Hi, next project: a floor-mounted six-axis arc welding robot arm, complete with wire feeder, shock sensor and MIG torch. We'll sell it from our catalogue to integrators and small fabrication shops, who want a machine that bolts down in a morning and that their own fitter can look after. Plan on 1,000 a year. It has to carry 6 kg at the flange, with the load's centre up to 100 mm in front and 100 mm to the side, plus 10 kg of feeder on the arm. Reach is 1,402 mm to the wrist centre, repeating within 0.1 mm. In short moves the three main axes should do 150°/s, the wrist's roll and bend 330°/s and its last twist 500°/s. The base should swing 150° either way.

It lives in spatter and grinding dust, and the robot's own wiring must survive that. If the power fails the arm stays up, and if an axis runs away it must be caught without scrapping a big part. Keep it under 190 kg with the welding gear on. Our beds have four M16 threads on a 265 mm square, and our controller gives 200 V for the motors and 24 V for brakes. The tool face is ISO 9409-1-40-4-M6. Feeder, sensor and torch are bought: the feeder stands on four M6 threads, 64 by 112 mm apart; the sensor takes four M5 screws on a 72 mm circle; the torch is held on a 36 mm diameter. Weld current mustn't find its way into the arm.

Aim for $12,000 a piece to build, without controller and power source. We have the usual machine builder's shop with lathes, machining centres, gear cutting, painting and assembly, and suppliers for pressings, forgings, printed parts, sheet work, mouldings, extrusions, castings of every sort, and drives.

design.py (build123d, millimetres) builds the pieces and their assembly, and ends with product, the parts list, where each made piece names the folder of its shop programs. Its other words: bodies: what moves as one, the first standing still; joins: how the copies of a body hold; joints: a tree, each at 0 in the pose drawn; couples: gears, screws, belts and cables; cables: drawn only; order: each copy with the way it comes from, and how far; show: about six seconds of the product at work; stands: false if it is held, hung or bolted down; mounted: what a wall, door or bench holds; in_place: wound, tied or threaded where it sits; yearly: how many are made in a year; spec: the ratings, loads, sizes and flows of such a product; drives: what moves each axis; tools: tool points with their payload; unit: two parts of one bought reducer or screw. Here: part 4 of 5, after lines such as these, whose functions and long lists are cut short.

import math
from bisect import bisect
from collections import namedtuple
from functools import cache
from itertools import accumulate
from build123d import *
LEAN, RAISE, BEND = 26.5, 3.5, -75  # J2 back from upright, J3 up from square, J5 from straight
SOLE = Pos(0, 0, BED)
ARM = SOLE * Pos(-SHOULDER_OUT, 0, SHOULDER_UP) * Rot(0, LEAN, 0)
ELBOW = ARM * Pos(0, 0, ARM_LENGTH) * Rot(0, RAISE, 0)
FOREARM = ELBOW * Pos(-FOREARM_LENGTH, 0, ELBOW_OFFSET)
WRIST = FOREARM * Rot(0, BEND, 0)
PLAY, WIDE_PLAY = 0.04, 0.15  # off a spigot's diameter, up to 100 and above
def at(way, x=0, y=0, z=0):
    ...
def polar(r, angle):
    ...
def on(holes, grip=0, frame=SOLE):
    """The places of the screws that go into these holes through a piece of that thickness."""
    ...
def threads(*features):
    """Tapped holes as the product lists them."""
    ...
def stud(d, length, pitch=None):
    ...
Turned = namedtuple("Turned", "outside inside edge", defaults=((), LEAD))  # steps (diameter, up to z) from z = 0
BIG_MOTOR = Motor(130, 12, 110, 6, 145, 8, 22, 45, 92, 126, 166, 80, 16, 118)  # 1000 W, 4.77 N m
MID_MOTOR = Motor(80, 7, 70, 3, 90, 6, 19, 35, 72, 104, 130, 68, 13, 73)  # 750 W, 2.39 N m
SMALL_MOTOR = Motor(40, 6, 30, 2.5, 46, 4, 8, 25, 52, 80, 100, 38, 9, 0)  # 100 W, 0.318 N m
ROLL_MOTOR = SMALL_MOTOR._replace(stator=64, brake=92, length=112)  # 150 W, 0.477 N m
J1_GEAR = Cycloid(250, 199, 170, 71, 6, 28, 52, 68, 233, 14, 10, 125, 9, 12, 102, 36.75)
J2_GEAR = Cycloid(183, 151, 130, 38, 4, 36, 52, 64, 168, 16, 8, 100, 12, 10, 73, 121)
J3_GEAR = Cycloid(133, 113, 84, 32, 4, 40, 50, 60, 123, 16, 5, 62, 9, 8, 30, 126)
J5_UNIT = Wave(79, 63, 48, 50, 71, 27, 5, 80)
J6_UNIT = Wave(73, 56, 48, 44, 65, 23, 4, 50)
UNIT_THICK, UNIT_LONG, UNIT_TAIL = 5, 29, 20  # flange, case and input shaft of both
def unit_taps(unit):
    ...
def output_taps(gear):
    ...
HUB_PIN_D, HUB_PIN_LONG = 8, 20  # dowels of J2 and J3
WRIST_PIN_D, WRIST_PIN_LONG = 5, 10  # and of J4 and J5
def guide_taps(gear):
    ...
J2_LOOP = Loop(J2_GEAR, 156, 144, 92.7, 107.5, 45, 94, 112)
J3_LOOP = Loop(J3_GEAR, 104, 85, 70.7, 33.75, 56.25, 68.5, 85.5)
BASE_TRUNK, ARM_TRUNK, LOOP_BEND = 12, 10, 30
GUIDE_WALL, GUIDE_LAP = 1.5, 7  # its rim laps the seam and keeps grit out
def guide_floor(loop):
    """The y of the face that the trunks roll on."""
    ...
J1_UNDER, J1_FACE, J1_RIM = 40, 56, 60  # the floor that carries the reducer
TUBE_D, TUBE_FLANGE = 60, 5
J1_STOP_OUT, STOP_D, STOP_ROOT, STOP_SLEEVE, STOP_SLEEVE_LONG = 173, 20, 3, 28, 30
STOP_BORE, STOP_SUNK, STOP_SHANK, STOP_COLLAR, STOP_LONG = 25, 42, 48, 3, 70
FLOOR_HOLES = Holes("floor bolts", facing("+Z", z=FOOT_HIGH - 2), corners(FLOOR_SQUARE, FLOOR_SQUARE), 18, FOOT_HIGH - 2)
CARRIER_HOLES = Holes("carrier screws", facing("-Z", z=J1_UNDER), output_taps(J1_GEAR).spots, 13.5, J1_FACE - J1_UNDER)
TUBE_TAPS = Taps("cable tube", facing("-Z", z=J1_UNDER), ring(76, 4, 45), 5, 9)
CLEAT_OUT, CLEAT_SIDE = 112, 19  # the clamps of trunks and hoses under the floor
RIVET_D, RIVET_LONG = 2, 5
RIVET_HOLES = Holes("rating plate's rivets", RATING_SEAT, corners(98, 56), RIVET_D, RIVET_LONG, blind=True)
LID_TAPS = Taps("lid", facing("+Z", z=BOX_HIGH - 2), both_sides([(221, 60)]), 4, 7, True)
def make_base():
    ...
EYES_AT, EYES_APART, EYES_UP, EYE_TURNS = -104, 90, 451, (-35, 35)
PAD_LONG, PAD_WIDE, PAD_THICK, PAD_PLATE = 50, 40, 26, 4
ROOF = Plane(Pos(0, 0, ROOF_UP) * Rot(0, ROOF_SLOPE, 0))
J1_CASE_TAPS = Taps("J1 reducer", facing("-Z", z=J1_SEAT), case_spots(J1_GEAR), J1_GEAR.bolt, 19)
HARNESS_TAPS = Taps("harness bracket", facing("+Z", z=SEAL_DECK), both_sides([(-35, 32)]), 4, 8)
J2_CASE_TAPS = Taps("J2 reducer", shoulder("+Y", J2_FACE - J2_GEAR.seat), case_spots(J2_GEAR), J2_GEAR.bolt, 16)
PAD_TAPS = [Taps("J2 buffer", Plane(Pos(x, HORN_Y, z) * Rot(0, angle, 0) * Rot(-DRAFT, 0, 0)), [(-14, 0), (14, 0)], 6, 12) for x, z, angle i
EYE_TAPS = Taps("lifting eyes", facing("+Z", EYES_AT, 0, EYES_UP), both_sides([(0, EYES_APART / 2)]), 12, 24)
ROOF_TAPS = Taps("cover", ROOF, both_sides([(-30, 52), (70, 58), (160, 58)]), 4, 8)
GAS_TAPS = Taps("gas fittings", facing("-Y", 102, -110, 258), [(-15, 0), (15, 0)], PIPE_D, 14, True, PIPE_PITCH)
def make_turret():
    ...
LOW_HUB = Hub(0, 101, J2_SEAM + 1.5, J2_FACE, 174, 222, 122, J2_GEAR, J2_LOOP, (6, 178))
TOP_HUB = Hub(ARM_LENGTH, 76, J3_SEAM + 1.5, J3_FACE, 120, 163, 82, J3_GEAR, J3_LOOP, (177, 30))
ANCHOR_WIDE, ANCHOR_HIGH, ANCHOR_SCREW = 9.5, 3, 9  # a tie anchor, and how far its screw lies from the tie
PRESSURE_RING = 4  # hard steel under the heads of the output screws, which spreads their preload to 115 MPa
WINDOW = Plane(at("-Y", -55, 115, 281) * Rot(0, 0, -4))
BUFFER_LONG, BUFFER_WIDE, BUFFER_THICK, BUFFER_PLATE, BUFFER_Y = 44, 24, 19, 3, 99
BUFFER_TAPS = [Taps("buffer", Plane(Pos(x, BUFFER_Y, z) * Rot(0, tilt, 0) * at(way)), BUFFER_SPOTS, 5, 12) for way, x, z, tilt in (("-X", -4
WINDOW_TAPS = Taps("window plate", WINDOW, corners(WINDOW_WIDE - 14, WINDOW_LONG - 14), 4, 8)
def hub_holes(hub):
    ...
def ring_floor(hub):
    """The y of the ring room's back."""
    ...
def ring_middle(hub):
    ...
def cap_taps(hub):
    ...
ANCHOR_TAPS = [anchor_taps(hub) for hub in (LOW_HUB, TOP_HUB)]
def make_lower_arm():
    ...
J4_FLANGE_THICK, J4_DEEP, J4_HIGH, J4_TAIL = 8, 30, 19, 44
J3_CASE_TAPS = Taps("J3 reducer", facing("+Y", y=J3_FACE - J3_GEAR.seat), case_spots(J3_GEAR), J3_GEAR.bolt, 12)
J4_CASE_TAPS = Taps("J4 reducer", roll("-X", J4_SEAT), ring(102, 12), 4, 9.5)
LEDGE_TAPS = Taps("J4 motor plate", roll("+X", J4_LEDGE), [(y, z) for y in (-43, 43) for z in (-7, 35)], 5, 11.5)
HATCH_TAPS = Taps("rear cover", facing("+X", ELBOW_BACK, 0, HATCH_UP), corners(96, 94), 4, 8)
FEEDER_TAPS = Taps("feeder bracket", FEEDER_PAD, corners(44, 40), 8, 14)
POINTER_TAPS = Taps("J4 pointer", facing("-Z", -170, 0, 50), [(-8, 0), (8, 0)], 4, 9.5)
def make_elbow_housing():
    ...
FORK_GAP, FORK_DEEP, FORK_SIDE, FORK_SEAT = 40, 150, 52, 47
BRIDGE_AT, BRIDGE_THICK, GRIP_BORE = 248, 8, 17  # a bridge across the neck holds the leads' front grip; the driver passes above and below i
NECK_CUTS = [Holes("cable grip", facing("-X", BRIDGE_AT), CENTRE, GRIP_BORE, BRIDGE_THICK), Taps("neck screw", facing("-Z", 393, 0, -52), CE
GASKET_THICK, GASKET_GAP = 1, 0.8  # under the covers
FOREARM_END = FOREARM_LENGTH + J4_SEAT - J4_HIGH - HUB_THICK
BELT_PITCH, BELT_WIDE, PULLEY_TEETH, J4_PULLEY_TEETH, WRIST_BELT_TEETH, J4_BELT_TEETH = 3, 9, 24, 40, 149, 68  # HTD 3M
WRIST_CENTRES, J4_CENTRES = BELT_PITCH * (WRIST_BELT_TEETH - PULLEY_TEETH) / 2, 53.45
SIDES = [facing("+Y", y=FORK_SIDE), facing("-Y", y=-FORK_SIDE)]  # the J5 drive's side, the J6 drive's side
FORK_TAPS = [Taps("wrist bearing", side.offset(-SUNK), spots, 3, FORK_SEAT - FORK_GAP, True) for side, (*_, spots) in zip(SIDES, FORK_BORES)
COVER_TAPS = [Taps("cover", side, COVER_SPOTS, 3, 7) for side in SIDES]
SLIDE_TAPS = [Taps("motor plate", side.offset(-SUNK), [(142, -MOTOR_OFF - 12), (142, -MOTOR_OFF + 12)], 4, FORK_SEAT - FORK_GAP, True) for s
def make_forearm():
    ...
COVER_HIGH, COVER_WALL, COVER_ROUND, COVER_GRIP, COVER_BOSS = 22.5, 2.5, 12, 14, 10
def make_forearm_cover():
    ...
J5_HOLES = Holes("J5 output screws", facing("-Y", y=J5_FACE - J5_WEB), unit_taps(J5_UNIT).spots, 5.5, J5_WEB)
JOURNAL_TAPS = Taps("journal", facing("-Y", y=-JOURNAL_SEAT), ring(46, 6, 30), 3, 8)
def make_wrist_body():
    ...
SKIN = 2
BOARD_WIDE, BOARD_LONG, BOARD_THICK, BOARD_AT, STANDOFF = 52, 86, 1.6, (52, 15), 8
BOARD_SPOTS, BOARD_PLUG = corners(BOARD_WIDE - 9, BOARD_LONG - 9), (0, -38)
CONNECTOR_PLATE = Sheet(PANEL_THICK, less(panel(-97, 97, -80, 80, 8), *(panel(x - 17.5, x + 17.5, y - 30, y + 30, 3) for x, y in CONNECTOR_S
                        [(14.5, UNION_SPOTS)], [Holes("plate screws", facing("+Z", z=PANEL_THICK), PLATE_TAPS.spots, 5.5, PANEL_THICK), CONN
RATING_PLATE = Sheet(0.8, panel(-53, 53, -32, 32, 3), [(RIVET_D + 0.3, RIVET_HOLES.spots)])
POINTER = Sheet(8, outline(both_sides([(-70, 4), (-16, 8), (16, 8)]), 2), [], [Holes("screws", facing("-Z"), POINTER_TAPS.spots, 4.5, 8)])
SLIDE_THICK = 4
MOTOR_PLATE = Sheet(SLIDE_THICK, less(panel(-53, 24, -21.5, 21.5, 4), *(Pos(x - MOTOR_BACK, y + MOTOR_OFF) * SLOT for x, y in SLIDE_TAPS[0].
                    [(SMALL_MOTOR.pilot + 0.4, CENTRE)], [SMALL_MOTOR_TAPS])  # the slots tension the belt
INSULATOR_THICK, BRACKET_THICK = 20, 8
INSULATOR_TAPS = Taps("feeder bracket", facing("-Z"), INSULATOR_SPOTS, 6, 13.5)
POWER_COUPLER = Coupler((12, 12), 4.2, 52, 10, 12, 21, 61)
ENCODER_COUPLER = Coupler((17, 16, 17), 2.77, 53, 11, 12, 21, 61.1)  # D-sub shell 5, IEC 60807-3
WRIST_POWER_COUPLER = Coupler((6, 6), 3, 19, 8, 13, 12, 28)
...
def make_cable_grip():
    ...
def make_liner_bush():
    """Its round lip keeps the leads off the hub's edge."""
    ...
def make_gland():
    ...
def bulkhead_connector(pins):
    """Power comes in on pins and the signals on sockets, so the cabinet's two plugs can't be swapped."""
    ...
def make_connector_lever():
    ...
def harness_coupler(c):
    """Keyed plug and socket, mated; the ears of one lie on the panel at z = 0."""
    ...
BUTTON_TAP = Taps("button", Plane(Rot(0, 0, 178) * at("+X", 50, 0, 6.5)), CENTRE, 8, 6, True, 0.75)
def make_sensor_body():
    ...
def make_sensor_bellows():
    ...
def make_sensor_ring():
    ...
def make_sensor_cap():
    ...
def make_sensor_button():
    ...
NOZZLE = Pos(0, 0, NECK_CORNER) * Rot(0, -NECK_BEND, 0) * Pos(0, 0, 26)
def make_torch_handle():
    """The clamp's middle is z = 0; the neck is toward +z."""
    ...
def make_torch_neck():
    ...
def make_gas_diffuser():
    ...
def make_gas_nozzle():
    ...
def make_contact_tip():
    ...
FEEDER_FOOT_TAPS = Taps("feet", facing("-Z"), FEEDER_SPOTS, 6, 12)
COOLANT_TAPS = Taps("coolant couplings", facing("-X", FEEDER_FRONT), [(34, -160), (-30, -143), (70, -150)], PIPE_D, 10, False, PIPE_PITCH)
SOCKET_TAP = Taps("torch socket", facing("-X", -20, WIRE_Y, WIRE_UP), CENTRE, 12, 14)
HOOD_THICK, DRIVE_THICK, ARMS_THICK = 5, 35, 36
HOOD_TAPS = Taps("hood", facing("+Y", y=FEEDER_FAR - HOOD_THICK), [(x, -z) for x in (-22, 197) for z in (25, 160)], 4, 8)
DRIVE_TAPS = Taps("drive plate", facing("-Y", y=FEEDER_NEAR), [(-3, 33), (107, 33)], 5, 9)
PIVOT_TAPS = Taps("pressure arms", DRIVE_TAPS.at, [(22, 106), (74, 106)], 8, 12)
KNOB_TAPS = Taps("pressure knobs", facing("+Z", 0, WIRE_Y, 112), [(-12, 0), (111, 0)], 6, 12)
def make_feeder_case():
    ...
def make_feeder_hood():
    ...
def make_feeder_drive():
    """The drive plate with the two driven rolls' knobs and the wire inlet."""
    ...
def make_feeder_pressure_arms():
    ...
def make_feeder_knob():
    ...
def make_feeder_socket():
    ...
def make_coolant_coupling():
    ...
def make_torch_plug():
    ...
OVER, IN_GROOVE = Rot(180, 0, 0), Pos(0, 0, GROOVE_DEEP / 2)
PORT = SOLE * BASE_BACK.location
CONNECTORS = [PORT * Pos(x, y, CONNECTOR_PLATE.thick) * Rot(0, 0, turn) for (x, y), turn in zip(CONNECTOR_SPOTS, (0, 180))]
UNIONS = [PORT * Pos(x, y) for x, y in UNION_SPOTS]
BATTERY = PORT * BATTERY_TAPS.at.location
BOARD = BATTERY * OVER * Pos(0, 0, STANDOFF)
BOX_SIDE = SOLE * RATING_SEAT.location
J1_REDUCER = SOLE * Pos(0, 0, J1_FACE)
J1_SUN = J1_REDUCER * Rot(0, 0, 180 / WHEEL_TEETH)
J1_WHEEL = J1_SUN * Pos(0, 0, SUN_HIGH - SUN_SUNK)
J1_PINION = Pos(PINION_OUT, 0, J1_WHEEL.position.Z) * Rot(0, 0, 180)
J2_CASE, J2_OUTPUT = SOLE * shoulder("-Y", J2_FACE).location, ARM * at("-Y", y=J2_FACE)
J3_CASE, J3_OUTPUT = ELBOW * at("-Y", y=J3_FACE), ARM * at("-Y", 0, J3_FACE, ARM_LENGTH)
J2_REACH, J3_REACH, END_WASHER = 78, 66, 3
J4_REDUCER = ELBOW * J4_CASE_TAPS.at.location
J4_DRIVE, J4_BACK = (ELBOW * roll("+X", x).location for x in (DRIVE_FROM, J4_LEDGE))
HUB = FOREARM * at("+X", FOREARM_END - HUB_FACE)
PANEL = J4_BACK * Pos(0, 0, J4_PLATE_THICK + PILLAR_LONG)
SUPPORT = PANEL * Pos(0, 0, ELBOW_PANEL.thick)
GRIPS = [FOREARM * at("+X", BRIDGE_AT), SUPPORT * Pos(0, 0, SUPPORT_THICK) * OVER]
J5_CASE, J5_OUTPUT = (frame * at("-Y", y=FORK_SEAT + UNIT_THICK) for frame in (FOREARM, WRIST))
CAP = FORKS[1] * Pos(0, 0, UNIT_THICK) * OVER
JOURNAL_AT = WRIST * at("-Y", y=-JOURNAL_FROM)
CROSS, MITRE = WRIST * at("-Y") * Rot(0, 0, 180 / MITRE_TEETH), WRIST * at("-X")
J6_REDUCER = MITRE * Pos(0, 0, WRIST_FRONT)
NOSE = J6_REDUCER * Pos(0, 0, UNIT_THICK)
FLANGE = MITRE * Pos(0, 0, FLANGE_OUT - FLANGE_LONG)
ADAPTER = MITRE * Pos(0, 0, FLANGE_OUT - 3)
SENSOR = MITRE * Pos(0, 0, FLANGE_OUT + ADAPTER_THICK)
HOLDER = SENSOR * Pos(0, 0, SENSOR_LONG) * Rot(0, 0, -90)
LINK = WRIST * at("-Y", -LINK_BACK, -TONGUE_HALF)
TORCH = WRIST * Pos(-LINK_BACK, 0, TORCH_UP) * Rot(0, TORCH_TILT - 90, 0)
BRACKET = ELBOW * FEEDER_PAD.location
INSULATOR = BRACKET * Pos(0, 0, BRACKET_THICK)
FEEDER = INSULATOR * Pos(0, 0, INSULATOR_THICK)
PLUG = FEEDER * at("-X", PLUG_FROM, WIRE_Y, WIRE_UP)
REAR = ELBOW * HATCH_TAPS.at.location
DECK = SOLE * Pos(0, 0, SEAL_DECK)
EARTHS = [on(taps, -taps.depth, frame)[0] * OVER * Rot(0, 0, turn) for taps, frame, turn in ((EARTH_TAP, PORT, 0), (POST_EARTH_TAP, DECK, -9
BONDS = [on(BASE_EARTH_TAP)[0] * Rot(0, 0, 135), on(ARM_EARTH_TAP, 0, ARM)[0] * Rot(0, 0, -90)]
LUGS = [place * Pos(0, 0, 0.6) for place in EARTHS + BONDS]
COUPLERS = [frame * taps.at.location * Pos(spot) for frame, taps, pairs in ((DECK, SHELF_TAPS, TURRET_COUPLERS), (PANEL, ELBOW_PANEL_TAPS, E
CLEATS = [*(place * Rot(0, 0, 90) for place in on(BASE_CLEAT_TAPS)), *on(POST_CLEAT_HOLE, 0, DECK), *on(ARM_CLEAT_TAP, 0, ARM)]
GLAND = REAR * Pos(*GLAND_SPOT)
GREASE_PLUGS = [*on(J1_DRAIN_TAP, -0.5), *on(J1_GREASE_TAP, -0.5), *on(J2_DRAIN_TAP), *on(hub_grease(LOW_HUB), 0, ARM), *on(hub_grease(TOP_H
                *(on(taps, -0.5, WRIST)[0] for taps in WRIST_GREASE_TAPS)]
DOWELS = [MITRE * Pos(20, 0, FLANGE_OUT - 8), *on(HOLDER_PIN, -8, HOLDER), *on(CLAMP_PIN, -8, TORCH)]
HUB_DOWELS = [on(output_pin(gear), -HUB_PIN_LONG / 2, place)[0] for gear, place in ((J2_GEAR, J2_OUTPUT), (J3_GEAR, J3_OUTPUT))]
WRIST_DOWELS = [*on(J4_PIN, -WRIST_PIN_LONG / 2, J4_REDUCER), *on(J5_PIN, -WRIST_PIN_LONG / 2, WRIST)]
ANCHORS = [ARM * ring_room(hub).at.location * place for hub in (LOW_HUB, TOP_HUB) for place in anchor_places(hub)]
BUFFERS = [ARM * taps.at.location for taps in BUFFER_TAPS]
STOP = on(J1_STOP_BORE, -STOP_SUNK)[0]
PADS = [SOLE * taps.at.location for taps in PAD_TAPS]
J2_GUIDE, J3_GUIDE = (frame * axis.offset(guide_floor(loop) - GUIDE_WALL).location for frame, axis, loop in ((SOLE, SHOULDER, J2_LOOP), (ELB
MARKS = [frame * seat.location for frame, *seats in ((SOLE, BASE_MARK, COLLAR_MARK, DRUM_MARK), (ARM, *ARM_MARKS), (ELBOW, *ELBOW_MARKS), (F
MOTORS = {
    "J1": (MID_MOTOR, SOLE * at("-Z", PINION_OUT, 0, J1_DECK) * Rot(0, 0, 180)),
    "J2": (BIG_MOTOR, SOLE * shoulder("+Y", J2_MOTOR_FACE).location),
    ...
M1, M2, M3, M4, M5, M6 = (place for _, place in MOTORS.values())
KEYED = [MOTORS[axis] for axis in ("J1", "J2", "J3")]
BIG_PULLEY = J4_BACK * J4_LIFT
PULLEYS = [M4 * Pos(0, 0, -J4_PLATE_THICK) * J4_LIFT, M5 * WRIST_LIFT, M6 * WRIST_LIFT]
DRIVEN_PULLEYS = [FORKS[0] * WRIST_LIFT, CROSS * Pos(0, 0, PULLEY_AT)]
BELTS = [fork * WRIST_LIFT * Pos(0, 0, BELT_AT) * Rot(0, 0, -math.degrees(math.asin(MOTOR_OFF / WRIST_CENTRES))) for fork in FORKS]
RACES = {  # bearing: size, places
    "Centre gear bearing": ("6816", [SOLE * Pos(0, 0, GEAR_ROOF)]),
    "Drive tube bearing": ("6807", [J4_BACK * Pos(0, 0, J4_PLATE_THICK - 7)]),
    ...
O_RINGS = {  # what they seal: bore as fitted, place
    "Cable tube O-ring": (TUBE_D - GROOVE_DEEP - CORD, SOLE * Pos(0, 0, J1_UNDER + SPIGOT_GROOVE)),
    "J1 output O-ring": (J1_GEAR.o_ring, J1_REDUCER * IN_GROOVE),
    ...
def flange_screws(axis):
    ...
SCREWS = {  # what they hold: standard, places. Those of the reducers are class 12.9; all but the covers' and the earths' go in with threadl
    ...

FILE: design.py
    "Lid screw": ("ISO7380 M4x8", on(LID_TAPS, SKIN)),
    "Stop screw": ("ISO4762 M6x14", [place for taps in PAD_TAPS for place in on(taps, PAD_PLATE)]),
    "J1 output screw": ("ISO4762 M12x35", on(CARRIER_HOLES)),
    "Cable tube screw": ("ISO4762 M5x12", on(TUBE_TAPS, TUBE_FLANGE)),
    "J1 case screw": ("ISO4762 M10x40", on(J1_CASE_TAPS, J1_GEAR.seat - J1_GEAR.flange_from)),
    "Centre gear screw": ("ISO4762 M5x14", on(CENTRE_GEAR_HOLES, -6, J1_WHEEL)),
    "Pinion screw": ("ISO4762 M6x16", [J1_PINION * OVER * Pos(0, 0, END_WASHER)]),
    "J1 motor screw": ("ISO4762 M6x16", flange_screws("J1")),
    "Harness bracket screw": ("ISO4762 M4x10", on(HARNESS_TAPS, POST_THICK)),
    "Turret coupler screw": ("ISO4762 M3x6", on(SHELF_TAPS, COUPLER_EAR, DECK)),
    "Turret cover screw": ("ISO7380 M4x8", on(ROOF_TAPS, SKIN)),
    "J2 case screw": ("ISO4762 M8x30", on(J2_CASE_TAPS, J2_GEAR.seat - J2_GEAR.flange_from)),
    "J2 motor screw": ("ISO4762 M8x25", flange_screws("J2")),
    "J2 input gear screw": ("ISO4762 M6x45", [M2 * Pos(0, 0, J2_REACH)]),
    "J2 guide screw": ("ISO10642 M3x16", on(guide_holes(J2_LOOP), 0, J2_GUIDE)),
    "J3 guide screw": ("ISO10642 M3x12", on(guide_holes(J3_LOOP), 0, J3_GUIDE)),
    "J2 output screw": ("ISO4762 M10x40", on(hub_holes(LOW_HUB), PRESSURE_RING, ARM)),
    "J3 output screw": ("ISO4762 M8x35", on(hub_holes(TOP_HUB), PRESSURE_RING, ARM)),
    "Hub cap screw": ("ISO7380 M4x8", [place for hub in (LOW_HUB, TOP_HUB) for place in on(cap_taps(hub), SKIN, ARM)]),
    "Window screw": ("ISO7380 M4x8", on(WINDOW_TAPS, SKIN, ARM)),
    "Buffer screw": ("ISO7380 M5x14", [place for taps in BUFFER_TAPS for place in on(taps, BUFFER_PLATE, ARM)]),
    "Tie anchor screw": ("ISO10642 M4x10", [place for taps in ANCHOR_TAPS for place in on(taps, ANCHOR_HIGH, ARM)]),
    "J3 case screw": ("ISO4762 M5x20", on(J3_CASE_TAPS, J3_GEAR.seat - J3_GEAR.flange_from, ELBOW)),
    "J3 motor screw": ("ISO4762 M6x16", flange_screws("J3")),
    "J3 input gear screw": ("ISO4762 M6x45", [M3 * Pos(0, 0, J3_REACH)]),
    "J4 case screw": ("ISO4762 M4x16", on(J4_CASE_TAPS, J4_FLANGE_THICK, ELBOW)),
    "Drive tube set screw": ("ISO4026 M4x4", [place for taps in DRIVE_TUBE_TAPS for place in on(taps, -PLAY / 2, J4_DRIVE)]),
    "J4 plate screw": ("ISO4762 M5x20", on(LEDGE_TAPS, J4_PLATE_THICK, ELBOW)),
    "J4 motor screw": ("ISO4762 M4x10", flange_screws("J4")),
    "J4 slide screw": ("ISO4762 M4x10", on(J4_PLATE_TAPS[0], SLIDE_THICK, J4_BACK)),
    "Elbow coupler screw": ("ISO4762 M3x6", on(ELBOW_PANEL_TAPS, COUPLER_EAR, PANEL)),
    "Pulley set screw": ("ISO4026 M3x5", [on(PULLEY_TAP, 0, place)[0] for place in PULLEYS + DRIVEN_PULLEYS]),
    "J4 pulley screw": ("ISO4762 M3x25", on(J4_PULLEY_HOLES, 0, BIG_PULLEY)),
    "Liner support screw": ("ISO7380 M4x25", [SUPPORT * Pos(x, y, SUPPORT_THICK) for x, y in PILLAR_SPOTS]),
    "Elbow cover screw": ("ISO7380 M4x8", on(HATCH_TAPS, SKIN, ELBOW)),
    "Pointer screw": ("ISO4762 M4x16", on(POINTER_TAPS, POINTER.thick, ELBOW)),
    "J4 output screw": ("ISO4762 M5x20", on(J4_OUTPUT_TAPS, HUB_BACK - HUB_BOSS, J4_REDUCER)),
    "Collar screw": ("ISO4762 M5x14", on(J4_HUB_CUTS[1], -J4_HUB_CUTS[1].sink[1], HUB)),
    "Neck screw": ("ISO4762 M8x12", on(NECK_CUTS[1], 0, FOREARM)),
    "J5 case screw": ("ISO4762 M3x12", on(FORK_TAPS[0], UNIT_THICK, FOREARM)),
    "Bearing cap screw": ("ISO4762 M3x12", on(FORK_TAPS[1], UNIT_THICK, FOREARM)),
    "J5 motor screw": ("ISO4762 M4x10", flange_screws("J5")),
    "J6 motor screw": ("ISO4762 M4x10", flange_screws("J6")),
    "Motor plate screw": ("ISO4762 M4x10", [place for taps in SLIDE_TAPS for place in on(taps, MOTOR_PLATE.thick, FOREARM)]),
    "Forearm cover screw": ("ISO4762 M3x20", [place for taps in COVER_TAPS for place in on(taps, GASKET_GAP + COVER_GRIP, FOREARM)]),
    "J5 output screw": ("ISO4762 M5x14", on(J5_HOLES, J5_RING.thick, WRIST)),
    "Journal screw": ("ISO4762 M3x12", on(JOURNAL_TAPS, JOURNAL_HOLES.depth, WRIST)),
    "Mitre set screw": ("ISO4026 M3x4", [on(MITRE_TAP, -0.5, place)[0] for place in (CROSS, MITRE)]),
    "Mitre shaft set screw": ("ISO4026 M4x4", [MITRE * at("+X", FLAT_AT + 4, 0, MITRE_FRONT + MITRE_SHAFT_TAP.at.origin.Z)]),
    "Nose screw": ("ISO4762 M3x45", on(NOSE_HOLES, 0, NOSE)),
    "J6 output screw": ("ISO4762 M4x12", on(TOOL_FLANGE_CUTS[0], -9, FLANGE)),
    "Adapter screw": ("ISO4762 M6x14", on(ADAPTER_CUTS[0], M6_WASHER - ADAPTER_SUNK, ADAPTER)),
    "Sensor screw": ("ISO4762 M5x50", on(SENSOR_TAPS, SENSOR_GRIP, ADAPTER)),
    "Holder screw": ("ISO4762 M5x14", on(HOLDER_TAPS, TORCH_HOLDER.outside[0][1], SENSOR)),
    "Holder end screw": ("ISO4762 M6x6", on(HOLDER_END_TAP, 0, HOLDER)),
    "Link screw": ("ISO10642 M8x20", on(HOLDER_LINK_TAPS, LINK_THICK, HOLDER)),
    "Clamp screw": ("ISO10642 M8x20", on(CLAMP_LINK_TAPS, LINK_THICK, TORCH)),
    "Pinch screw": ("ISO4762 M6x16", on(PINCH_HOLE, 0, TORCH)),
    "Feeder bracket screw": ("ISO4762 M8x20", on(FEEDER_TAPS, BRACKET_THICK, ELBOW)),
    "Insulator screw": ("ISO4762 M6x20", on(INSULATOR_TAPS, BRACKET_THICK, INSULATOR)),
    "Feeder screw": ("ISO4762 M6x30", on(FEEDER_FOOT_TAPS, INSULATOR_THICK + M6_WASHER, FEEDER)),
    "Hood screw": ("ISO7380 M4x10", on(HOOD_TAPS, HOOD_THICK, FEEDER)),
    "Drive plate screw": ("ISO4762 M5x35", on(DRIVE_TAPS, DRIVE_THICK - 6, FEEDER)),
    "Pivot screw": ("ISO7380 M8x45", on(PIVOT_TAPS, ARMS_THICK, FEEDER)),
}


def screws(name):
    standard, places = SCREWS[name]
    return [place * screw(standard) for place in places]


def sealed(name):
    bore, place = O_RINGS[name]
    return place * o_ring(bore)


def races(name, make_ring):
    size, places = RACES[name]
    shape = make_ring(size)
    return [place * shape for place in places]


if __name__ == "__main__":
    lever, union, standoff, coupler = make_connector_lever(), make_gas_union(), make_hexagon_standoff_male_standoff(), harness_coupler(POWER_COUPLER)
    floor_washer, union_nut, stop, eye, fitting = washer(17, 36, 4), nut(14, 17, 4), make_stop_buffer(), make_lifting_eye(), make_gas_fitting()
    key, plug, rivet, dowel = make_parallel_key_key(), make_grease_plug(), make_rivet(), turned(Turned([(6, 16)], edge=0.6))

    small_pulley, driven_pulley, wrist_belt, mitre_gear = pulley(2), pulley(1), belt(PULLEY_TEETH, PULLEY_TEETH, WRIST_CENTRES), make_mitre_gear()
    cover, motor_plate, knob, coupling = make_forearm_cover(), make_wrist_motor_plate(), make_feeder_knob(), make_coolant_coupling()
    lock_washer, lug, earth_nut, cleat, wide_washer = washer(5.3, 10, 0.6), make_earth_lug(), nut(5, 8, 4.7), twin_clamp(BASE_TRUNK), washer(6.4, 18, M6_WASHER)
    mark, gasket, pillar, grip, hub_dowel = make_zero_mark(), make_cover_gasket(), make_pillar(), make_cable_grip(), turned(Turned([(HUB_PIN_D, HUB_PIN_LONG)], edge=0.6))
    pad_plate, pad, j2_tie, j3_tie = shoulder_buffer(0, PAD_PLATE), shoulder_buffer(PAD_PLATE, PAD_THICK), harness_tie(J2_LOOP), harness_tie(J3_LOOP)
    buffer_plate, buffer, anchor, anchor_tie = elbow_buffer(0, BUFFER_PLATE), elbow_buffer(BUFFER_PLATE, BUFFER_THICK), make_tie_anchor(), make_anchor_tie()
    adapter_washer, wrist_dowel = washer(6.4, 12, M6_WASHER), turned(Turned([(WRIST_PIN_D, WRIST_PIN_LONG)], edge=0.4))
    assembly = Compound(children=[
        SOLE * make_base(),  # Base-1
        *[place * floor_washer for place in on(FLOOR_HOLES)],  # Floor washer
        PORT * make_connector_plate(),  # Connector plate-1
        CONNECTORS[0] * bulkhead_connector(True),  # Base connector-1
        CONNECTORS[0] * lever,  # Connector lever-1
        CONNECTORS[1] * bulkhead_connector(False),  # Signal connector-1
        CONNECTORS[1] * lever,  # Signal lever-1
        *[place * Pos(0, 0, CONNECTOR_PLATE.thick) * union for place in UNIONS],  # Gas union
        *[place * OVER * union_nut for place in UNIONS],  # Union nut
        *[place * lock_washer for place in EARTHS + BONDS],  # Lock washer
        *[place * lug for place in LUGS],  # Earth lug
        *[place * Pos(0, 0, LUG_THICK) * earth_nut for place in LUGS[:2]],  # Earth nut
        *[place * cleat for place in CLEATS[::2]],  # Cable clamp
        CLEATS[1] * twin_clamp(6),  # Hose clamp-1
        CLEATS[3] * twin_clamp(ARM_TRUNK),  # Arm cable clamp-1
        CLEATS[2] * OVER * Pos(0, 0, POST_THICK) * nut(6, 10, 5.2),  # Cable clamp nut-1
        BATTERY * make_battery_hatch(),  # Battery hatch-1
        *[BOARD * Pos(x, y, -STANDOFF) * standoff for x, y in BOARD_SPOTS],  # Standoff
        BOARD * make_battery_board(),  # Battery board-1
        SOLE * LID_TAPS.at.location * make_box_lid(),  # Box lid-1
        BOX_SIDE * make_rating_plate(),  # Rating plate-1
        *[place * rivet for place in on(RIVET_HOLES, RATING_PLATE.thick)],  # Rivet
        STOP * Pos(0, 0, -STOP_SHANK) * make_j1_stop_pin(),  # J1 stop pin-1
        STOP * Pos(0, 0, STOP_COLLAR + STOP_LONG - STOP_SLEEVE_LONG) * stop,  # Stop buffer-1
        *[place * pad_plate for place in PADS],  # Shoulder buffer plate
        *[place * pad for place in PADS],  # Shoulder buffer
        *[place * mark for place in MARKS],  # Zero mark
        SOLE * Pos(0, 0, J1_UNDER - TUBE_FLANGE) * make_j1_cable_tube(),  # J1 cable tube-1
        J1_REDUCER * cycloid_output(J1_GEAR),  # J1 reducer output-1
        J1_REDUCER * cycloid_case(J1_GEAR),  # J1 reducer case-1
        J1_SUN * make_j1_reducer_input(),  # J1 reducer input-1
        J1_WHEEL * make_j1_centre_gear(),  # J1 centre gear-1
        J1_PINION * make_j1_pinion(),  # J1 pinion-1
        J1_PINION * OVER * washer(6.6, 26, END_WASHER),  # End washer-1
        DECK * at("-Z", z=-2) * lip_seal(TUBE_D, 80, 8),  # J1 seal-1
        SOLE * make_turret(),  # Turret-1
        SOLE * ROOF.location * make_turret_cover(),  # Turret cover-1
        DECK * make_harness_bracket(),  # Harness bracket-1
        *[place * coupler for place in COUPLERS[:2]],  # Harness connector
        COUPLERS[2] * harness_coupler(ENCODER_COUPLER),  # Encoder connector-1
        COUPLERS[3] * harness_coupler(WRIST_POWER_COUPLER),  # Wrist power connector-1
        COUPLERS[4] * harness_coupler(WRIST_SIGNAL_COUPLER),  # Wrist signal connector-1
        *[place * Rot(0, 0, turn) * eye for place, turn in zip(on(EYE_TAPS), EYE_TURNS)],  # Lifting eye
        *[place * fitting for place in on(GAS_TAPS)],  # Gas fitting
        *[place * plug for place in GREASE_PLUGS],  # Grease plug
        J2_CASE * cycloid_case(J2_GEAR),  # J2 reducer case-1
        J2_OUTPUT * cycloid_output(J2_GEAR),  # J2 reducer output-1
        M2 * input_gear(J2_GEAR, BIG_MOTOR, J2_REACH),  # J2 reducer input-1
        ARM * make_lower_arm(),  # Lower arm-1
        ARM * hub_holes(LOW_HUB).at.location * make_j2_pressure_ring(),  # J2 pressure ring-1
        ARM * hub_holes(TOP_HUB).at.location * make_j3_pressure_ring(),  # J3 pressure ring-1
        *[place * hub_dowel for place in HUB_DOWELS],  # Hub dowel
        J2_GUIDE * make_j2_harness_guide(),  # J2 harness guide-1
        J3_GUIDE * make_j3_harness_guide(),  # J3 harness guide-1
        *[J2_GUIDE * Rot(0, 0, J2_LOOP.duct + side * J2_LOOP.tie) * j2_tie for side in (-1, 1)],  # J2 harness tie
        *[J3_GUIDE * Rot(0, 0, J3_LOOP.duct + side * J3_LOOP.tie) * j3_tie for side in (-1, 1)],  # J3 harness tie
        *[place * anchor for place in ANCHORS],  # Tie anchor
        *[place * anchor_tie for place in ANCHORS],  # Arm harness tie
        ARM * WINDOW.location * make_window_plate(),  # Window plate-1
        ARM * cap_taps(LOW_HUB).at.location * make_shoulder_cap(),  # Shoulder cap-1
        ARM * cap_taps(TOP_HUB).at.location * make_elbow_cap(),  # Elbow cap-1
        *[place * buffer_plate for place in BUFFERS],  # Elbow buffer plate
        *[place * buffer for place in BUFFERS],  # Elbow buffer
        J3_CASE * cycloid_case(J3_GEAR),  # J3 reducer case-1
        J3_OUTPUT * cycloid_output(J3_GEAR),  # J3 reducer output-1
        M3 * input_gear(J3_GEAR, MID_MOTOR, J3_REACH),  # J3 reducer input-1
        *[place * key_place(m) * key for m, place in KEYED],  # Key
        ELBOW * make_elbow_housing(),  # Elbow housing-1
        REAR * make_elbow_cover(),  # Elbow cover-1
        GLAND * Pos(0, 0, SKIN) * make_gland(),  # Cable gland-1
        GLAND * OVER * nut(12, 18, 6),  # Gland nut-1
        ELBOW * POINTER_TAPS.at.location * make_j4_pointer(),  # J4 pointer-1
        J4_REDUCER * make_j4_reducer_case(),  # J4 reducer case-1
        J4_REDUCER * make_j4_reducer_output(),  # J4 reducer output-1
        J4_REDUCER * make_j4_reducer_input(),  # J4 reducer input-1
        J4_DRIVE * make_j4_drive_tube(),  # J4 drive tube-1
        J4_BACK * make_j4_motor_plate(),  # J4 motor plate-1
        M4 * Rot(0, 0, 180) * make_j4_motor_slide(),  # J4 motor slide-1
        BIG_PULLEY * make_j4_pulley(),  # J4 pulley-1
        BIG_PULLEY * Pos(0, 0, BELT_AT) * Rot(0, 0, 90) * belt(J4_PULLEY_TEETH, PULLEY_TEETH, J4_CENTRES),  # J4 belt-1
        HUB * make_j4_hub(),  # J4 hub-1
        HUB * make_liner_bush(),  # Liner bush-1
        *[place * wrist_dowel for place in WRIST_DOWELS],  # Output dowel
        HUB * Pos(0, 0, LINER_STOP) * make_j4_cable_liner(),  # J4 cable liner-1
        *[place * pillar for place in on(J4_PLATE_TAPS[1], 0, J4_BACK)],  # Pillar
        PANEL * make_elbow_connector_plate(),  # Elbow connector plate-1
        SUPPORT * make_liner_support(),  # Liner support-1
        *[place * grip for place in GRIPS],  # Cable grip
        FOREARM * make_forearm(),  # Forearm-1
        FOREARM * at("+X", FORK_DEEP - 1.5) * make_fork_plug(),  # Fork plug-1
        *[FOREARM * side.location * gasket for side in SIDES],  # Cover gasket
        *[FOREARM * side.offset(GASKET_GAP).location * cover for side in SIDES],  # Forearm cover
        *[place * motor_plate for place in (M5, M6)],  # Wrist motor plate
        *[place * small_pulley for place in PULLEYS],  # Pulley
        *[place * driven_pulley for place in DRIVEN_PULLEYS],  # Driven pulley
        *[place * wrist_belt for place in BELTS],  # Wrist belt
        J5_CASE * wrist_unit_case(J5_UNIT),  # J5 reducer case-1
        J5_OUTPUT * wrist_unit_output(J5_UNIT),  # J5 reducer output-1
        J5_CASE * wrist_unit_input(),  # J5 reducer input-1
        CAP * make_bearing_cap(),  # Bearing cap-1
        WRIST * make_wrist_body(),  # Wrist body-1
        WRIST * J5_HOLES.at.location * make_j5_pressure_ring(),  # J5 pressure ring-1
        JOURNAL_AT * make_wrist_journal(),  # Wrist journal-1
        JOURNAL_AT * Pos(0, 0, CROSS_SEAL[2]) * OVER * lip_seal(*CROSS_SEAL),  # Cross shaft seal-1
        CROSS * Pos(0, 0, MITRE_FRONT) * make_cross_shaft(),  # Cross shaft-1
        CROSS * Pos(0, 0, FORK_SEAT + UNIT_THICK) * make_pulley_spacer(),  # Pulley spacer-1
        *[place * mitre_gear for place in (CROSS, MITRE)],  # Mitre gear
        MITRE * Pos(0, 0, MITRE_FRONT) * make_mitre_shaft(),  # Mitre shaft-1
        J6_REDUCER * wrist_unit_case(J6_UNIT),  # J6 reducer case-1
        J6_REDUCER * wrist_unit_output(J6_UNIT),  # J6 reducer output-1
        J6_REDUCER * wrist_unit_input(),  # J6 reducer input-1
        NOSE * make_wrist_nose(),  # Wrist nose-1
        NOSE * Pos(0, 0, NOSE_LONG) * OVER * lip_seal(50, 58, 4),  # J6 seal-1
        FLANGE * make_tool_flange(),  # Tool flange-1
        *[place * dowel for place in DOWELS],  # Dowel
        ADAPTER * make_sensor_adapter(),  # Sensor adapter-1
        *[place * adapter_washer for place in on(ADAPTER_CUTS[0], -ADAPTER_SUNK, ADAPTER)],  # Adapter washer
        SENSOR * make_sensor_body(),  # Sensor body-1
        SENSOR * make_sensor_bellows(),  # Sensor bellows-1
        SENSOR * Pos(0, 0, 51) * make_sensor_ring(),  # Sensor ring-1
        SENSOR * make_sensor_cap(),  # Sensor cap-1
        SENSOR * BUTTON_TAP.at.location * make_sensor_button(),  # Sensor button-1
        HOLDER * make_torch_holder(),  # Torch holder-1
        LINK * make_torch_link(),  # Torch link-1
        TORCH * make_torch_clamp(),  # Torch clamp-1
        TORCH * make_torch_handle(),  # Torch body-1
        TORCH * make_torch_neck(),  # Torch neck-1
        TORCH * NOZZLE * make_gas_diffuser(),  # Gas diffuser-1
        TORCH * NOZZLE * make_gas_nozzle(),  # Gas nozzle-1
        TORCH * NOZZLE * make_contact_tip(),  # Contact tip-1
        BRACKET * make_feeder_bracket(),  # Feeder bracket-1
        INSULATOR * make_insulating_plate(),  # Insulating plate-1
        *[place * wide_washer for place in on(FEEDER_FOOT_TAPS, INSULATOR_THICK, FEEDER)],  # Feeder washer
        FEEDER * make_feeder_case(),  # Feeder case-1
        FEEDER * make_feeder_hood(),  # Feeder hood-1
        FEEDER * make_feeder_drive(),  # Feeder drive-1
        FEEDER * make_feeder_pressure_arms(),  # Feeder pressure arms-1
        *[place * knob for place in on(KNOB_TAPS, 0, FEEDER)],  # Feeder knob
        FEEDER * SOCKET_TAP.at.location * make_feeder_socket(),  # Feeder socket-1
        *[place * coupling for place in on(COOLANT_TAPS, 0, FEEDER)[:2]],  # Hot coupling
        on(COOLANT_TAPS, 0, FEEDER)[2] * coupling,  # Cold coupling-1
        PLUG * make_torch_plug(),  # Torch plug-1
        M1 * motor_stator(MID_MOTOR),  # J1 motor stator-1
        M1 * motor_rotor(MID_MOTOR),  # J1 motor rotor-1
        M1 * motor_brake(MID_MOTOR),  # J1 brake-1
        M1 * motor_encoder(MID_MOTOR),  # J1 encoder-1
        M2 * motor_stator(BIG_MOTOR),  # J2 motor stator-1
        M2 * motor_rotor(BIG_MOTOR),  # J2 motor rotor-1
        M2 * motor_brake(BIG_MOTOR),  # J2 brake-1
        M2 * motor_encoder(BIG_MOTOR),  # J2 encoder-1
        M3 * motor_stator(MID_MOTOR),  # J3 motor stator-1
        M3 * motor_rotor(MID_MOTOR),  # J3 motor rotor-1
        M3 * motor_brake(MID_MOTOR),  # J3 brake-1
        M3 * motor_encoder(MID_MOTOR),  # J3 encoder-1
        M4 * motor_stator(ROLL_MOTOR),  # J4 motor stator-1
        M4 * motor_rotor(ROLL_MOTOR),  # J4 motor rotor-1
        M4 * motor_brake(ROLL_MOTOR),  # J4 brake-1
        M4 * motor_encoder(ROLL_MOTOR),  # J4 encoder-1
        M5 * motor_stator(SMALL_MOTOR),  # J5 motor stator-1
        M5 * motor_rotor(SMALL_MOTOR),  # J5 motor rotor-1
        M5 * motor_brake(SMALL_MOTOR),  # J5 brake-1
        M5 * motor_encoder(SMALL_MOTOR),  # J5 encoder-1
        M6 * motor_stator(SMALL_MOTOR),  # J6 motor stator-1
        M6 * motor_rotor(SMALL_MOTOR),  # J6 motor rotor-1
        M6 * motor_brake(SMALL_MOTOR),  # J6 brake-1
        M6 * motor_encoder(SMALL_MOTOR),  # J6 encoder-1
        *races("Centre gear bearing", inner_ring),  # Centre gear bearing inner ring
        *races("Centre gear bearing", outer_ring),  # Centre gear bearing outer ring
        *races("Drive tube bearing", inner_ring),  # Drive tube bearing inner ring
        *races("Drive tube bearing", outer_ring),  # Drive tube bearing outer ring
        *races("Wrist bearing", inner_ring),  # Wrist bearing inner ring
        *races("Wrist bearing", outer_ring),  # Wrist bearing outer ring
        *races("Cross shaft bearing", inner_ring),  # Cross shaft bearing inner ring
        *races("Cross shaft bearing", outer_ring),  # Cross shaft bearing outer ring
        *races("Mitre shaft bearing", inner_ring),  # Mitre shaft bearing inner ring
        *races("Mitre shaft bearing", outer_ring),  # Mitre shaft bearing outer ring
        sealed("Cable tube O-ring"),  # Cable tube O-ring-1
        sealed("J1 output O-ring"),  # J1 output O-ring-1
        sealed("J2 output O-ring"),  # J2 output O-ring-1
        sealed("J3 output O-ring"),  # J3 output O-ring-1
        sealed("J1 case O-ring"),  # J1 case O-ring-1
        sealed("J2 case O-ring"),  # J2 case O-ring-1
        sealed("J3 case O-ring"),  # J3 case O-ring-1
        sealed("J1 motor O-ring"),  # J1 motor O-ring-1
        sealed("J2 motor O-ring"),  # J2 motor O-ring-1
        sealed("J3 motor O-ring"),  # J3 motor O-ring-1
        sealed("Journal O-ring"),  # Journal O-ring-1
        *screws("Anchor bolt"),  # Anchor bolt
        *screws("Connector plate screw"),  # Connector plate screw
        *screws("Connector screw"),  # Connector screw
        *screws("Earth screw"),  # Earth screw
        *screws("Bonding screw"),  # Bonding screw
        *screws("Battery hatch screw"),  # Battery hatch screw
        *screws("Board screw"),  # Board screw
        *screws("Cable clamp screw"),  # Cable clamp screw
        *screws("Lid screw"),  # Lid screw
        *screws("Stop screw"),  # Stop screw
        *screws("J1 output screw"),  # J1 output screw
        *screws("Cable tube screw"),  # Cable tube screw
        *screws("J1 case screw"),  # J1 case screw
        *screws("Centre gear screw"),  # Centre gear screw
        *screws("Pinion screw"),  # Pinion screw
        *screws("J1 motor screw"),  # J1 motor screw
        *screws("Harness bracket screw"),  # Harness bracket screw
        *screws("Turret coupler screw"),  # Turret coupler screw
        *screws("Turret cover screw"),  # Turret cover screw
        *screws("J2 case screw"),  # J2 case screw
        *screws("J2 motor screw"),  # J2 motor screw
        *screws("J2 input gear screw"),  # J2 input gear screw
        *screws("J2 guide screw"),  # J2 guide screw
        *screws("J3 guide screw"),  # J3 guide screw
        *screws("J2 output screw"),  # J2 output screw
        *screws("J3 output screw"),  # J3 output screw
        *screws("Hub cap screw"),  # Hub cap screw
        *screws("Window screw"),  # Window screw
        *screws("Buffer screw"),  # Buffer screw
        *screws("Tie anchor screw"),  # Tie anchor screw
        *screws("J3 case screw"),  # J3 case screw
        *screws("J3 motor screw"),  # J3 motor screw
        *screws("J3 input gear screw"),  # J3 input gear screw
        *screws("J4 case screw"),  # J4 case screw
        *screws("Drive tube set screw"),  # Drive tube set screw
        *screws("J4 plate screw"),  # J4 plate screw
        *screws("J4 motor screw"),  # J4 motor screw
        *screws("J4 slide screw"),  # J4 slide screw
        *screws("Elbow coupler screw"),  # Elbow coupler screw
        *screws("Pulley set screw"),  # Pulley set screw
        *screws("J4 pulley screw"),  # J4 pulley screw
        *screws("Liner support screw"),  # Liner support screw
        *screws("Elbow cover screw"),  # Elbow cover screw
        *screws("Pointer screw"),  # Pointer screw
        *screws("J4 output screw"),  # J4 output screw
        *screws("Collar screw"),  # Collar screw
        *screws("Neck screw"),  # Neck screw
        *screws("J5 case screw"),  # J5 case screw
        *screws("Bearing cap screw"),  # Bearing cap screw
        *screws("J5 motor screw"),  # J5 motor screw
        *screws("J6 motor screw"),  # J6 motor screw
        *screws("Motor plate screw"),  # Motor plate screw
        *screws("Forearm cover screw"),  # Forearm cover screw
        *screws("J5 output screw"),  # J5 output screw
        *screws("Journal screw"),  # Journal screw
        *screws("Mitre set screw"),  # Mitre set screw
        *screws("Mitre shaft set screw"),  # Mitre shaft set screw
        *screws("Nose screw"),  # Nose screw
        *screws("J6 output screw"),  # J6 output screw
        *screws("Adapter screw"),  # Adapter screw
        *screws("Sensor screw"),  # Sensor screw
        *screws("Holder screw"),  # Holder screw
        *screws("Holder end screw"),  # Holder end screw
        *screws("Link screw"),  # Link screw
        *screws("Clamp screw"),  # Clamp screw
        *screws("Pinch screw"),  # Pinch screw
        *screws("Feeder bracket screw"),  # Feeder bracket screw
        *screws("Insulator screw"),  # Insulator screw
        *screws("Feeder screw"),  # Feeder screw
        *screws("Hood screw"),  # Hood screw
        *screws("Drive plate screw"),  # Drive plate screw
        *screws("Pivot screw"),  # Pivot screw
    ])


# ---------------------------------------------------------------- the product
def copies(*names):
    """'Key-2' stands for itself, a screw's bare name for all of its copies, any other bare name for the first."""
    counts = {name: len(places) for name, (_, places) in SCREWS.items()}
    return [copy for name in names for copy in ([name] if name[-1].isdigit() or name[0] == "@" else [f"{name}-{k + 1}" for k in range(counts.get(name, 1))])]


def several(name, count):
    return [f"{name}-{k + 1}" for k in range(count)]


def point(place, *offset):
    return list((place * Pos(*offset)).position)


def heading(place, way=(0, 0, 1)):
    return list((place * Pos(way)).position - place.position)


def made(material, finish, *names):
    return {name: {"folder": name.lower().replace(" ", "_"), "material": material, "finish": finish} for name in names}


def bought(title, material, finish, grams, **more):
    return {"bought": title, "material": material, "finish": finish, "grams": grams, **more}


def thread(male, d, pitch, low, high):
    return [{"male": male, "d": d, "pitch": pitch, "from": [0, 0, low], "to": [0, 0, high]}]


def motor_pieces(axis):
    m = MOTORS[axis][0]
    rating, grams = {BIG_MOTOR: ("1000 W 4.77 N m 5.7 A, to 4000 rpm", 7500), MID_MOTOR: ("750 W 2.39 N m 4 A, to 5000 rpm", 3500),
                     ROLL_MOTOR: ("150 W 0.477 N m 1.6 A, to 6000 rpm", 750), SMALL_MOTOR: ("100 W 0.318 N m 1.1 A, to 6000 rpm", 600)}[m]
    shaft = "oil-sealed shaft, " if m.o_ring else ""  # these shafts stand in their reducer's grease, and have the maker's lip seal
    title = f"AC servo motor {m.frame} frame 200 V {rating}, IP65, with {shaft}24 V holding brake and absolute encoder"
    return {f"{axis} motor stator": bought(title, "steel", BLACK, 0.53 * grams), f"{axis} brake": bought(title, "steel", BLACK, 0.2 * grams),
            f"{axis} motor rotor": bought(title, "steel", "steel", 0.22 * grams, threads=threads(shaft_tap(m)) if m.o_ring else []),
            f"{axis} encoder": bought(title, "PA6-GF30", "#141416 plastic", 0.05 * grams)}


def reducer_pieces(axis, title, grams, out_taps, *in_taps, case_taps=()):
    return {f"{axis} reducer case": bought(title, "steel", "blackened steel", grams[0], threads=threads(*case_taps)),
            f"{axis} reducer output": bought(title, "steel", "steel", grams[1], threads=threads(out_taps)),
            f"{axis} reducer input": bought(title, "steel", "steel", grams[2], threads=threads(*in_taps))}


def bearing_pieces(name):
    size = RACES[name][0]
    grams = {"6816": 150, "6807": 29, "6806": 26, "688": 4}.get(size)
    title = "deep groove ball bearing {}-2RS, {} x {} x {}".format(size, *BEARINGS[size])
    return {f"{name} {ring} ring": bought(title, "steel", "steel", share * grams) if grams else {"bought": f"BEARING {size}"} for ring, share in (("inner", 0.3), ("outer", 0.7))}


def housing(axis):
    return [f"{axis} motor stator", f"{axis} brake", f"{axis} encoder"]


def motor(axis):
    return [*housing(axis), f"{axis} motor rotor"]


def reducer(axis):
    return [f"{axis} reducer {part}" for part in ("case", "output", "input")]


def rings(name, k=1):
    return [f"{name} inner ring-{k}", f"{name} outer ring-{k}"]


def hinge(name, base, moves, place, way=(0, 0, 1), ends=None, drawn=0):
    joint = {"name": name, "type": "hinge", "on": base, "moves": moves, "at": point(place), "axis": heading(place, way)}
    return joint | ({"range": [end - drawn for end in ends]} if ends else {})


def first(*names):
    return {"put": copies(*names)}


def put(place, travel, *names):
    """It comes along the z of that place; with a negative travel, from below."""
    return {"put": copies(*names), "from": heading(place, (0, 0, math.copysign(1, travel))), "travel": abs(travel)}

def drive(name, *numbers):
    """One step for each direction that these screws come from."""
    standard, places = SCREWS[name]
    ways = {}
    for k in numbers or range(1, len(places) + 1):
        ways.setdefault(tuple(round(v, 3) for v in heading(places[k - 1])), []).append(k)
    return [put(places[ks[0] - 1], int(standard.split("x")[1]) + 1, *(f"{name}-{k}" for k in ks)) for ks in ways.values()]


def singly(name):
    return [step for k in range(len(SCREWS[name][1])) for step in drive(name, k + 1)]


def aside(name, place, travel, *steps):
    return [{"group": name, "steps": list(steps)}, put(place, travel, "@" + name)]


def keyed_motor(axis):
    m, place = MOTORS[axis]
    return [first(*motor(axis)), put(place, m.shaft_long + 5, f"{axis} motor O-ring"), put(place * key_place(m), 10, f"Key-{axis[1]}")]


def ringed_reducer(axis, place, *parts):
    return [first(*parts), put(place, 20, f"{axis} case O-ring"), put(place, -10, f"{axis} output O-ring")]


def clamp_cables(k, name, travel):
    return [put(CLEATS[k - 1], travel, name), *drive("Cable clamp screw", k)]


def fit_pulley(k):
    names = several("Pulley", len(PULLEYS)) + several("Driven pulley", len(DRIVEN_PULLEYS))
    return [put((PULLEYS + DRIVEN_PULLEYS)[k - 1], 20, names[k - 1]), *drive("Pulley set screw", k)]


def plug_in(*numbers):
    return [put(GREASE_PLUGS[k - 1], 12, f"Grease plug-{k}") for k in numbers]


def fit_guide(axis, place):
    return [put(place, 45, f"{axis} harness guide"), *drive(f"{axis} guide screw"), first(*several(f"{axis} harness tie", 2)) | {"in_place": "tied"}]


def bond(k):
    return [*(put(BONDS[k - 1], 95, f"{name}-{k + len(EARTHS)}") for name in ("Lock washer", "Earth lug")), *drive("Bonding screw", k)]


def earth(k):
    return [*drive("Earth screw", k), *(put(EARTHS[k - 1], 12, f"{name}-{k}") for name in ("Lock washer", "Earth lug", "Earth nut"))]


def wrist_motor(axis, plate, wheel):
    place = MOTORS[axis][1]
    return aside(f"{axis} drive", place, 110, first(*motor(axis)), put(place, 30, f"Wrist motor plate-{plate}"), *drive(f"{axis} motor screw"), *fit_pulley(wheel))


def cable(d, finish, *runs):
    """runs: (body, frame, points ...); a point is x, y, z, and may go on with the cable's direction there."""
    stations = [(body, Vector(point(frame, *spot[:3])), spot[3:] and Vector(heading(frame, spot[3:]))) for body, frame, *spots in runs for spot in spots]
    legs = [(b[1] - a[1]) / (b[1] - a[1]).length ** 2 for a, b in zip(stations, stations[1:])]
    ways = [legs[0], *(a + b for a, b in zip(legs, legs[1:])), legs[-1]]
    return {"d": d, "finish": finish, "through": [[body, list(here), list((way if given == () else given).normalized())] for (body, here, given), way in zip(stations, ways)]}


def round_y(angle, r, y, sense=0, climb=0, inward=0):
    """A point round a joint's y axis, so many degrees back from upright, where the cable runs round (sense) or along it (climb)."""
    z, x = polar(r, angle)
    return (x, y, z, (sense * z - inward * x) / r, climb, -(sense * x + inward * z) / r) if sense or climb else (x, y, z)


def rolling_loop(hub, body, frame, arm_at, trunk, sense, fold):
    """Out of the duct, through its tie on the guide, round the U and back along the arm's ring room to its anchor there. The U lies at fold
    while the arm stands at zero, and rolls by half of the arm's angle; neither leg runs out before the stops."""
    loop = hub.loop
    r, low = loop.r - GUIDE_WALL - ARM_TRUNK / 2 - 1, guide_floor(loop) + ARM_TRUNK / 2 + 0.2
    tie, fold, anchor, high = loop.duct + sense * loop.tie, fold + arm_at / 2, hub.anchors[trunk] + arm_at, low + 2 * LOOP_BEND
    swing = sense * math.degrees(LOOP_BEND / r)

    def leg(start, end, y, way):
        count = math.ceil(abs(end - start) / 45)
        return [round_y(start + (end - start) * k / count, r, y, way) for k in range(count + 1)]

    return [(body, frame, round_y(loop.duct + 6 * sense, loop.outer - 6, low - LOOP_BEND - 3, 0, 1), round_y(tie - 0.9 * swing, r + 5, low, sense, 0, 0.35),
             *leg(tie, fold, low, sense), *(round_y(fold + swing * out, r, low + LOOP_BEND * (1 + up), -sense * up, out) for out, up in (polar(1, -45), (1, 0), polar(1, 45)))),
            ("lower arm", frame, *leg(fold, anchor, high, -sense)[:-1], round_y(anchor, ring_middle(hub), high, -sense))]


def backward(runs):
    return [(body, frame, *((*spot[:3], *(-v for v in spot[3:])) for spot in spots[::-1])) for body, frame, *spots in runs[::-1]]


def up_the_tube(lane, x, y):
    """Through its clamp under the base's floor, and round into the cable tube."""
    return [*((CLEAT_OUT + end, lane, J1_UNDER - CLEAT_AXIS, -1, 0, 0) for end in (16, -16)), (x + 38, y, 11, -1, 0, 0), (x, y, 49, 0, 0, 1)]


def plugged(k, along=0, way=1, lean=(0, 0)):
    """A cable's end on a harness connector: it leaves the plug (way 1), or comes to the socket from under the panel (-1)."""
    coupler = (TURRET_COUPLERS + ELBOW_COUPLERS)[k][0]
    return "turret" if k < len(TURRET_COUPLERS) else "elbow", COUPLERS[k], (along, 0, coupler.over if way > 0 else -coupler.under, *lean, 1)


def base_trunk(finish, service_loop, lane, tube, above, socket):
    """From the base's connector round a service loop in the box, and up through J1 to a connector in the turret."""
    return cable(BASE_TRUNK, finish, ("base", SOLE, *service_loop, *up_the_tube(lane - CLEAT_SIDE, *tube)), ("turret", SOLE, (*above, 172, 0, 0, 1)),
                 ("turret", CLEATS[2], *((lane, y, CLEAT_AXIS, 0, 1, 0) for y in (-16, 16))), plugged(socket, -20, -1, (0.8, 0)))


def arm_trunk(trunk, lead_in, j2_loop, below, above, j3_loop, lead_out):
    """The black (0) or the grey one, from the turret's connector round J2, up the lower arm and round J3; the two go round opposite ways."""
    lane = (-CLEAT_LANE, CLEAT_LANE)[trunk]
    return cable(ARM_TRUNK, (POWER, SIGNAL)[trunk], plugged(1 + trunk, -10), ("turret", SOLE, *lead_in), *rolling_loop(LOW_HUB, "turret", ARM * Rot(0, -LEAN, 0), LEAN, trunk, *j2_loop),
                 ("lower arm", ARM, *below), ("lower arm", CLEATS[3], *((lane, y, CLEAT_AXIS, 0, 1, 0) for y in (-16, 16))), ("lower arm", ARM, *above),
                 *backward(rolling_loop(TOP_HUB, "elbow", ELBOW, -RAISE, trunk, *j3_loop)), ("elbow", ELBOW, *lead_out), plugged(3 + trunk, 0, -1, (-0.4, 0.8)))


def along_ring(hub, sense, *angles):
    """A trunk lies on the ring room's back between its anchor and the mouth."""
    spots = [round_y(angle, ring_middle(hub), ring_floor(hub) - ANCHOR_HIGH - ARM_TRUNK / 2, sense) for angle in angles]
    return [(x, y, z + hub.up, *way) for x, y, z, *way in spots]


def wrist_lead(axis, plug, lane, hole, behind, *ahead):
    """From its connector round into the liner's rear grip, through the liner, round the slack turns in the neck, and through the front grip to a wrist motor's plug."""
    m, place = MOTORS[axis]
    start, end, count = FOREARM_END - HUB_FACE - BUSH_LIP, BRIDGE_AT + BRIDGE_THICK, 6 * SLACK_TURNS
    y, z = polar(LEAD_OFF, hole)
    slack = [(start + (end - start) * k / count, *polar(LEAD_OFF + (SLACK_R - LEAD_OFF) * math.sin(math.pi * k / count) ** 2, hole + 180 * SLACK_TURNS * (1 - math.cos(math.pi * k / count))))
             for k in range(1, count)]
    return cable(LEAD_D, (POWER, SIGNAL)[plug], plugged(3 + plug, lane), ("elbow", ELBOW, *behind), ("elbow", SUPPORT, (y, z, SUPPORT_THICK + 2, 0, 0, -1)),
                 ("forearm", FOREARM, (start, y, z, -1, 0, 0), *slack, (end, y, z, -1, 0, 0), (BRIDGE_AT - 2, y, z, -1, 0, 0), *ahead), ("forearm", place, (*plug_ends(m)[plug], -1, 0, 0)))


def coil(centre, r, turns, start, pitch):
    return [(centre[0] + polar(r + 4 * math.sin(k * 0.45), start + 60 * k)[0], centre[1] + pitch * k / 6, centre[2] + polar(r + 4 * math.sin(k * 0.45), start + 60 * k)[1]) for k in range(6 * turns)]


WHITE, BLUE, BLACK = "#f4f3f1 paint", "#1462a8 paint", "#161618 paint"
POWER, SIGNAL, HOSE, EARTH = "black rubber", "#3c3f44 plastic", "#2a6fd0 plastic", "#6fae2a plastic"
SENSOR_UNIT = "torch shock sensor 100 mm, with bellows and 24 V break contact"
NECK_UNIT = "MIG torch neck 45 degrees 500 A, with gas diffuser, gas nozzle and contact tip 1.2"
FEEDER_UNIT = "robot wire feeder, four rolls, 42 V 100 W, with gas valve"
POWER_INLET, SIGNAL_INLET = (f"heavy duty connector 10 B, bulkhead housing with lever and 42 pole {kind} insert, 250 V 10 A" for kind in ("pin", "socket"))
PAD_UNIT = f"polyurethane buffer {PAD_LONG} x {PAD_WIDE} x {PAD_THICK}, 90 Shore A, bonded to a steel plate"
BUFFER_UNIT = f"polyurethane buffer {BUFFER_LONG} x {BUFFER_WIDE} x {BUFFER_THICK}, 90 Shore A, bonded to a steel plate"
SENSOR_PARTS = ["Sensor body", "Sensor bellows", "Sensor ring", "Sensor cap"]
NECK_PARTS = ["Torch neck", "Gas diffuser", "Gas nozzle", "Contact tip"]
FEEDER_PARTS = ["Feeder case", "Feeder hood", "Feeder drive", "Feeder pressure arms"]
# Rated and peak N m, and degrees a second: the motor's torque through the gearing at 80 % (J1 to J3) or 65 % (J4 to J6), or the reducer's own limit where that is less.
# The torques hold up to the motors' rated speed; the top speeds are for short moves. Lifting the full load at full reach, J2's 1000 W sustain 125 degrees a second.
RATINGS = {"J1": (225, 675, 170), "J2": (460, 1380, 190), "J3": (240, 610, 190), "J4": (17, 51, 370), "J5": (16, 43, 375), "J6": (7, 23, 600)}
Y = (0, 1, 0)

product = {
    "name": "Six-axis arc welding robot",
    "yearly": 1000,
    "pieces": {
        **made("cast iron", BLUE, "Base"),
        **made("cast iron", WHITE, "Turret"),
        **made("aluminium A356", WHITE, "Lower arm", "Elbow housing", "Forearm", "Wrist body"),
        **made("aluminium A380", WHITE, "Forearm cover"),
        **made("steel DC01", WHITE, "Turret cover"),
        **made("aluminium 5052-H32", WHITE, "Shoulder cap", "Elbow cap", "Elbow cover", "J4 pointer"),
        **made("aluminium 5052-H32", "#2b1418 paint", "Window plate"),
        **made("aluminium 5052-H32", "aluminium", "Rating plate", "Zero mark"),
        **made("steel DC01", BLACK, "Box lid"),
        **made("mild steel S235", BLACK, "Connector plate", "Battery hatch"),
        **made("steel DC01", "zinc steel", "Elbow connector plate"),
        **made("mild steel S235", "zinc steel", "Harness bracket", "Wrist motor plate", "J4 motor slide"),
        **made("mild steel S235", WHITE, "Feeder bracket"),
        **made("alloy steel 42CrMo4", "steel", "J1 centre gear", "J1 pinion"),
        **made("steel C45", "steel", "J1 cable tube", "Wrist journal", "Cross shaft", "Mitre shaft", "Pulley spacer"),
        **made("steel C45", "blackened steel", "Tool flange", "J1 stop pin"),
        **made("steel C45", WHITE, "J4 hub"),
        **made("aluminium 6061-T6", WHITE, "Wrist nose"),
        **made("phenolic laminate", "#161618 plastic", "Sensor adapter"),
        **made("wear steel 450 HB", "blackened steel", "J2 pressure ring", "J3 pressure ring", "J5 pressure ring"),
        **made("acetal (POM)", "#e8e6df plastic", "J2 harness guide", "J3 harness guide", "Liner support"),
        **made("rubber NBR", "#c9c9c6 plastic", "Cover gasket"),
        **made("aluminium 6061-T6", "aluminium", "J4 drive tube", "J4 motor plate", "Bearing cap", "Torch holder", "Torch link", "Torch clamp"),
        **made("phenolic laminate", "#1f9a62 plastic", "Insulating plate"),
        **made("stainless steel 304", "stainless steel", "J4 cable liner"),
        **made("FR4", "#1c6b34 plastic", "Battery board"),
        **{name: entry for axis in MOTORS for name, entry in motor_pieces(axis).items()},
        **reducer_pieces("J1", "hollow cycloidal reducer size 100C, 36.75:1, with main bearings", (8200, 10300, 1000), output_taps(J1_GEAR), SUN_TAPS),
        **reducer_pieces("J2", "cycloidal reducer size 60N, 121:1, with main bearings and input gear", (3000, 5630, 270), output_taps(J2_GEAR), case_taps=[guide_taps(J2_GEAR)]),
        **reducer_pieces("J3", "cycloidal reducer size 25N, 126:1, with main bearings and input gear", (1800, 1830, 170), output_taps(J3_GEAR), case_taps=[guide_taps(J3_GEAR)]),
        **reducer_pieces("J4", "hollow shaft strain wave reducer size 25, 50:1, with cross roller bearing, sealed and greased for life", (1400, 480, 220), J4_OUTPUT_TAPS),
        **reducer_pieces("J5", "strain wave reducer size 17, 80:1, with input shaft and cross roller bearing, sealed and greased for life", (410, 200, 70), unit_taps(J5_UNIT)),
        **reducer_pieces("J6", "high-torque strain wave reducer size 14, 50:1, with input shaft and cross roller bearing, sealed and greased for life", (320, 150, 55), unit_taps(J6_UNIT)),
        **{name: entry for bearing in RACES for name, entry in bearing_pieces(bearing).items()},
        **{name: {"bought": standard, "finish": "zinc steel"} for name, (standard, _) in SCREWS.items()},
        "Neck screw": {"bought": SCREWS["Neck screw"][0], "finish": "blackened steel"},
        "Rivet": bought(f"grooved pin {RIVET_D} x {RIVET_LONG}, round head, steel, ISO 8746", "steel", "zinc steel", 0.2),
        "Anchor bolt": bought("low head cap screw DIN7984 M16x50", "steel", "zinc steel", 100, threads=stud(16, 50)),
        "Earth nut": {"bought": "ISO4032 M5"},
        "Cable clamp nut": {"bought": "ISO4032 M6"},
        "Lock washer": bought("serrated lock washer DIN6798 A 5.3", "steel", "zinc steel", 0.25),
        "Earth lug": bought("crimp ring lug M5 for 2.5 mm2, tinned copper", "copper", "zinc steel", 2),
        **{name: bought(f"twin clamp DIN3015-3 group 1 with cover plate, for two {d} mm lines", "PP", "#2f7d4a plastic", 40)
           for name, d in (("Cable clamp", BASE_TRUNK), ("Arm cable clamp", ARM_TRUNK), ("Hose clamp", 6))},
        "Feeder washer": bought("wide washer 6.4 x 18 x 1.6", "steel", "zinc steel", 2.8),
        "Adapter washer": bought("washer ISO7089 6.4 x 12 x 1.6", "steel", "zinc steel", 1),
        "Floor washer": bought("hardened washer 17 x 36 x 4", "steel", "zinc steel", 25),
        "Dowel": {"bought": "ISO2338 6x16"},
        "Hub dowel": {"bought": f"ISO2338 {HUB_PIN_D}x{HUB_PIN_LONG}"},
        "Output dowel": {"bought": f"ISO2338 {WRIST_PIN_D}x{WRIST_PIN_LONG}"},
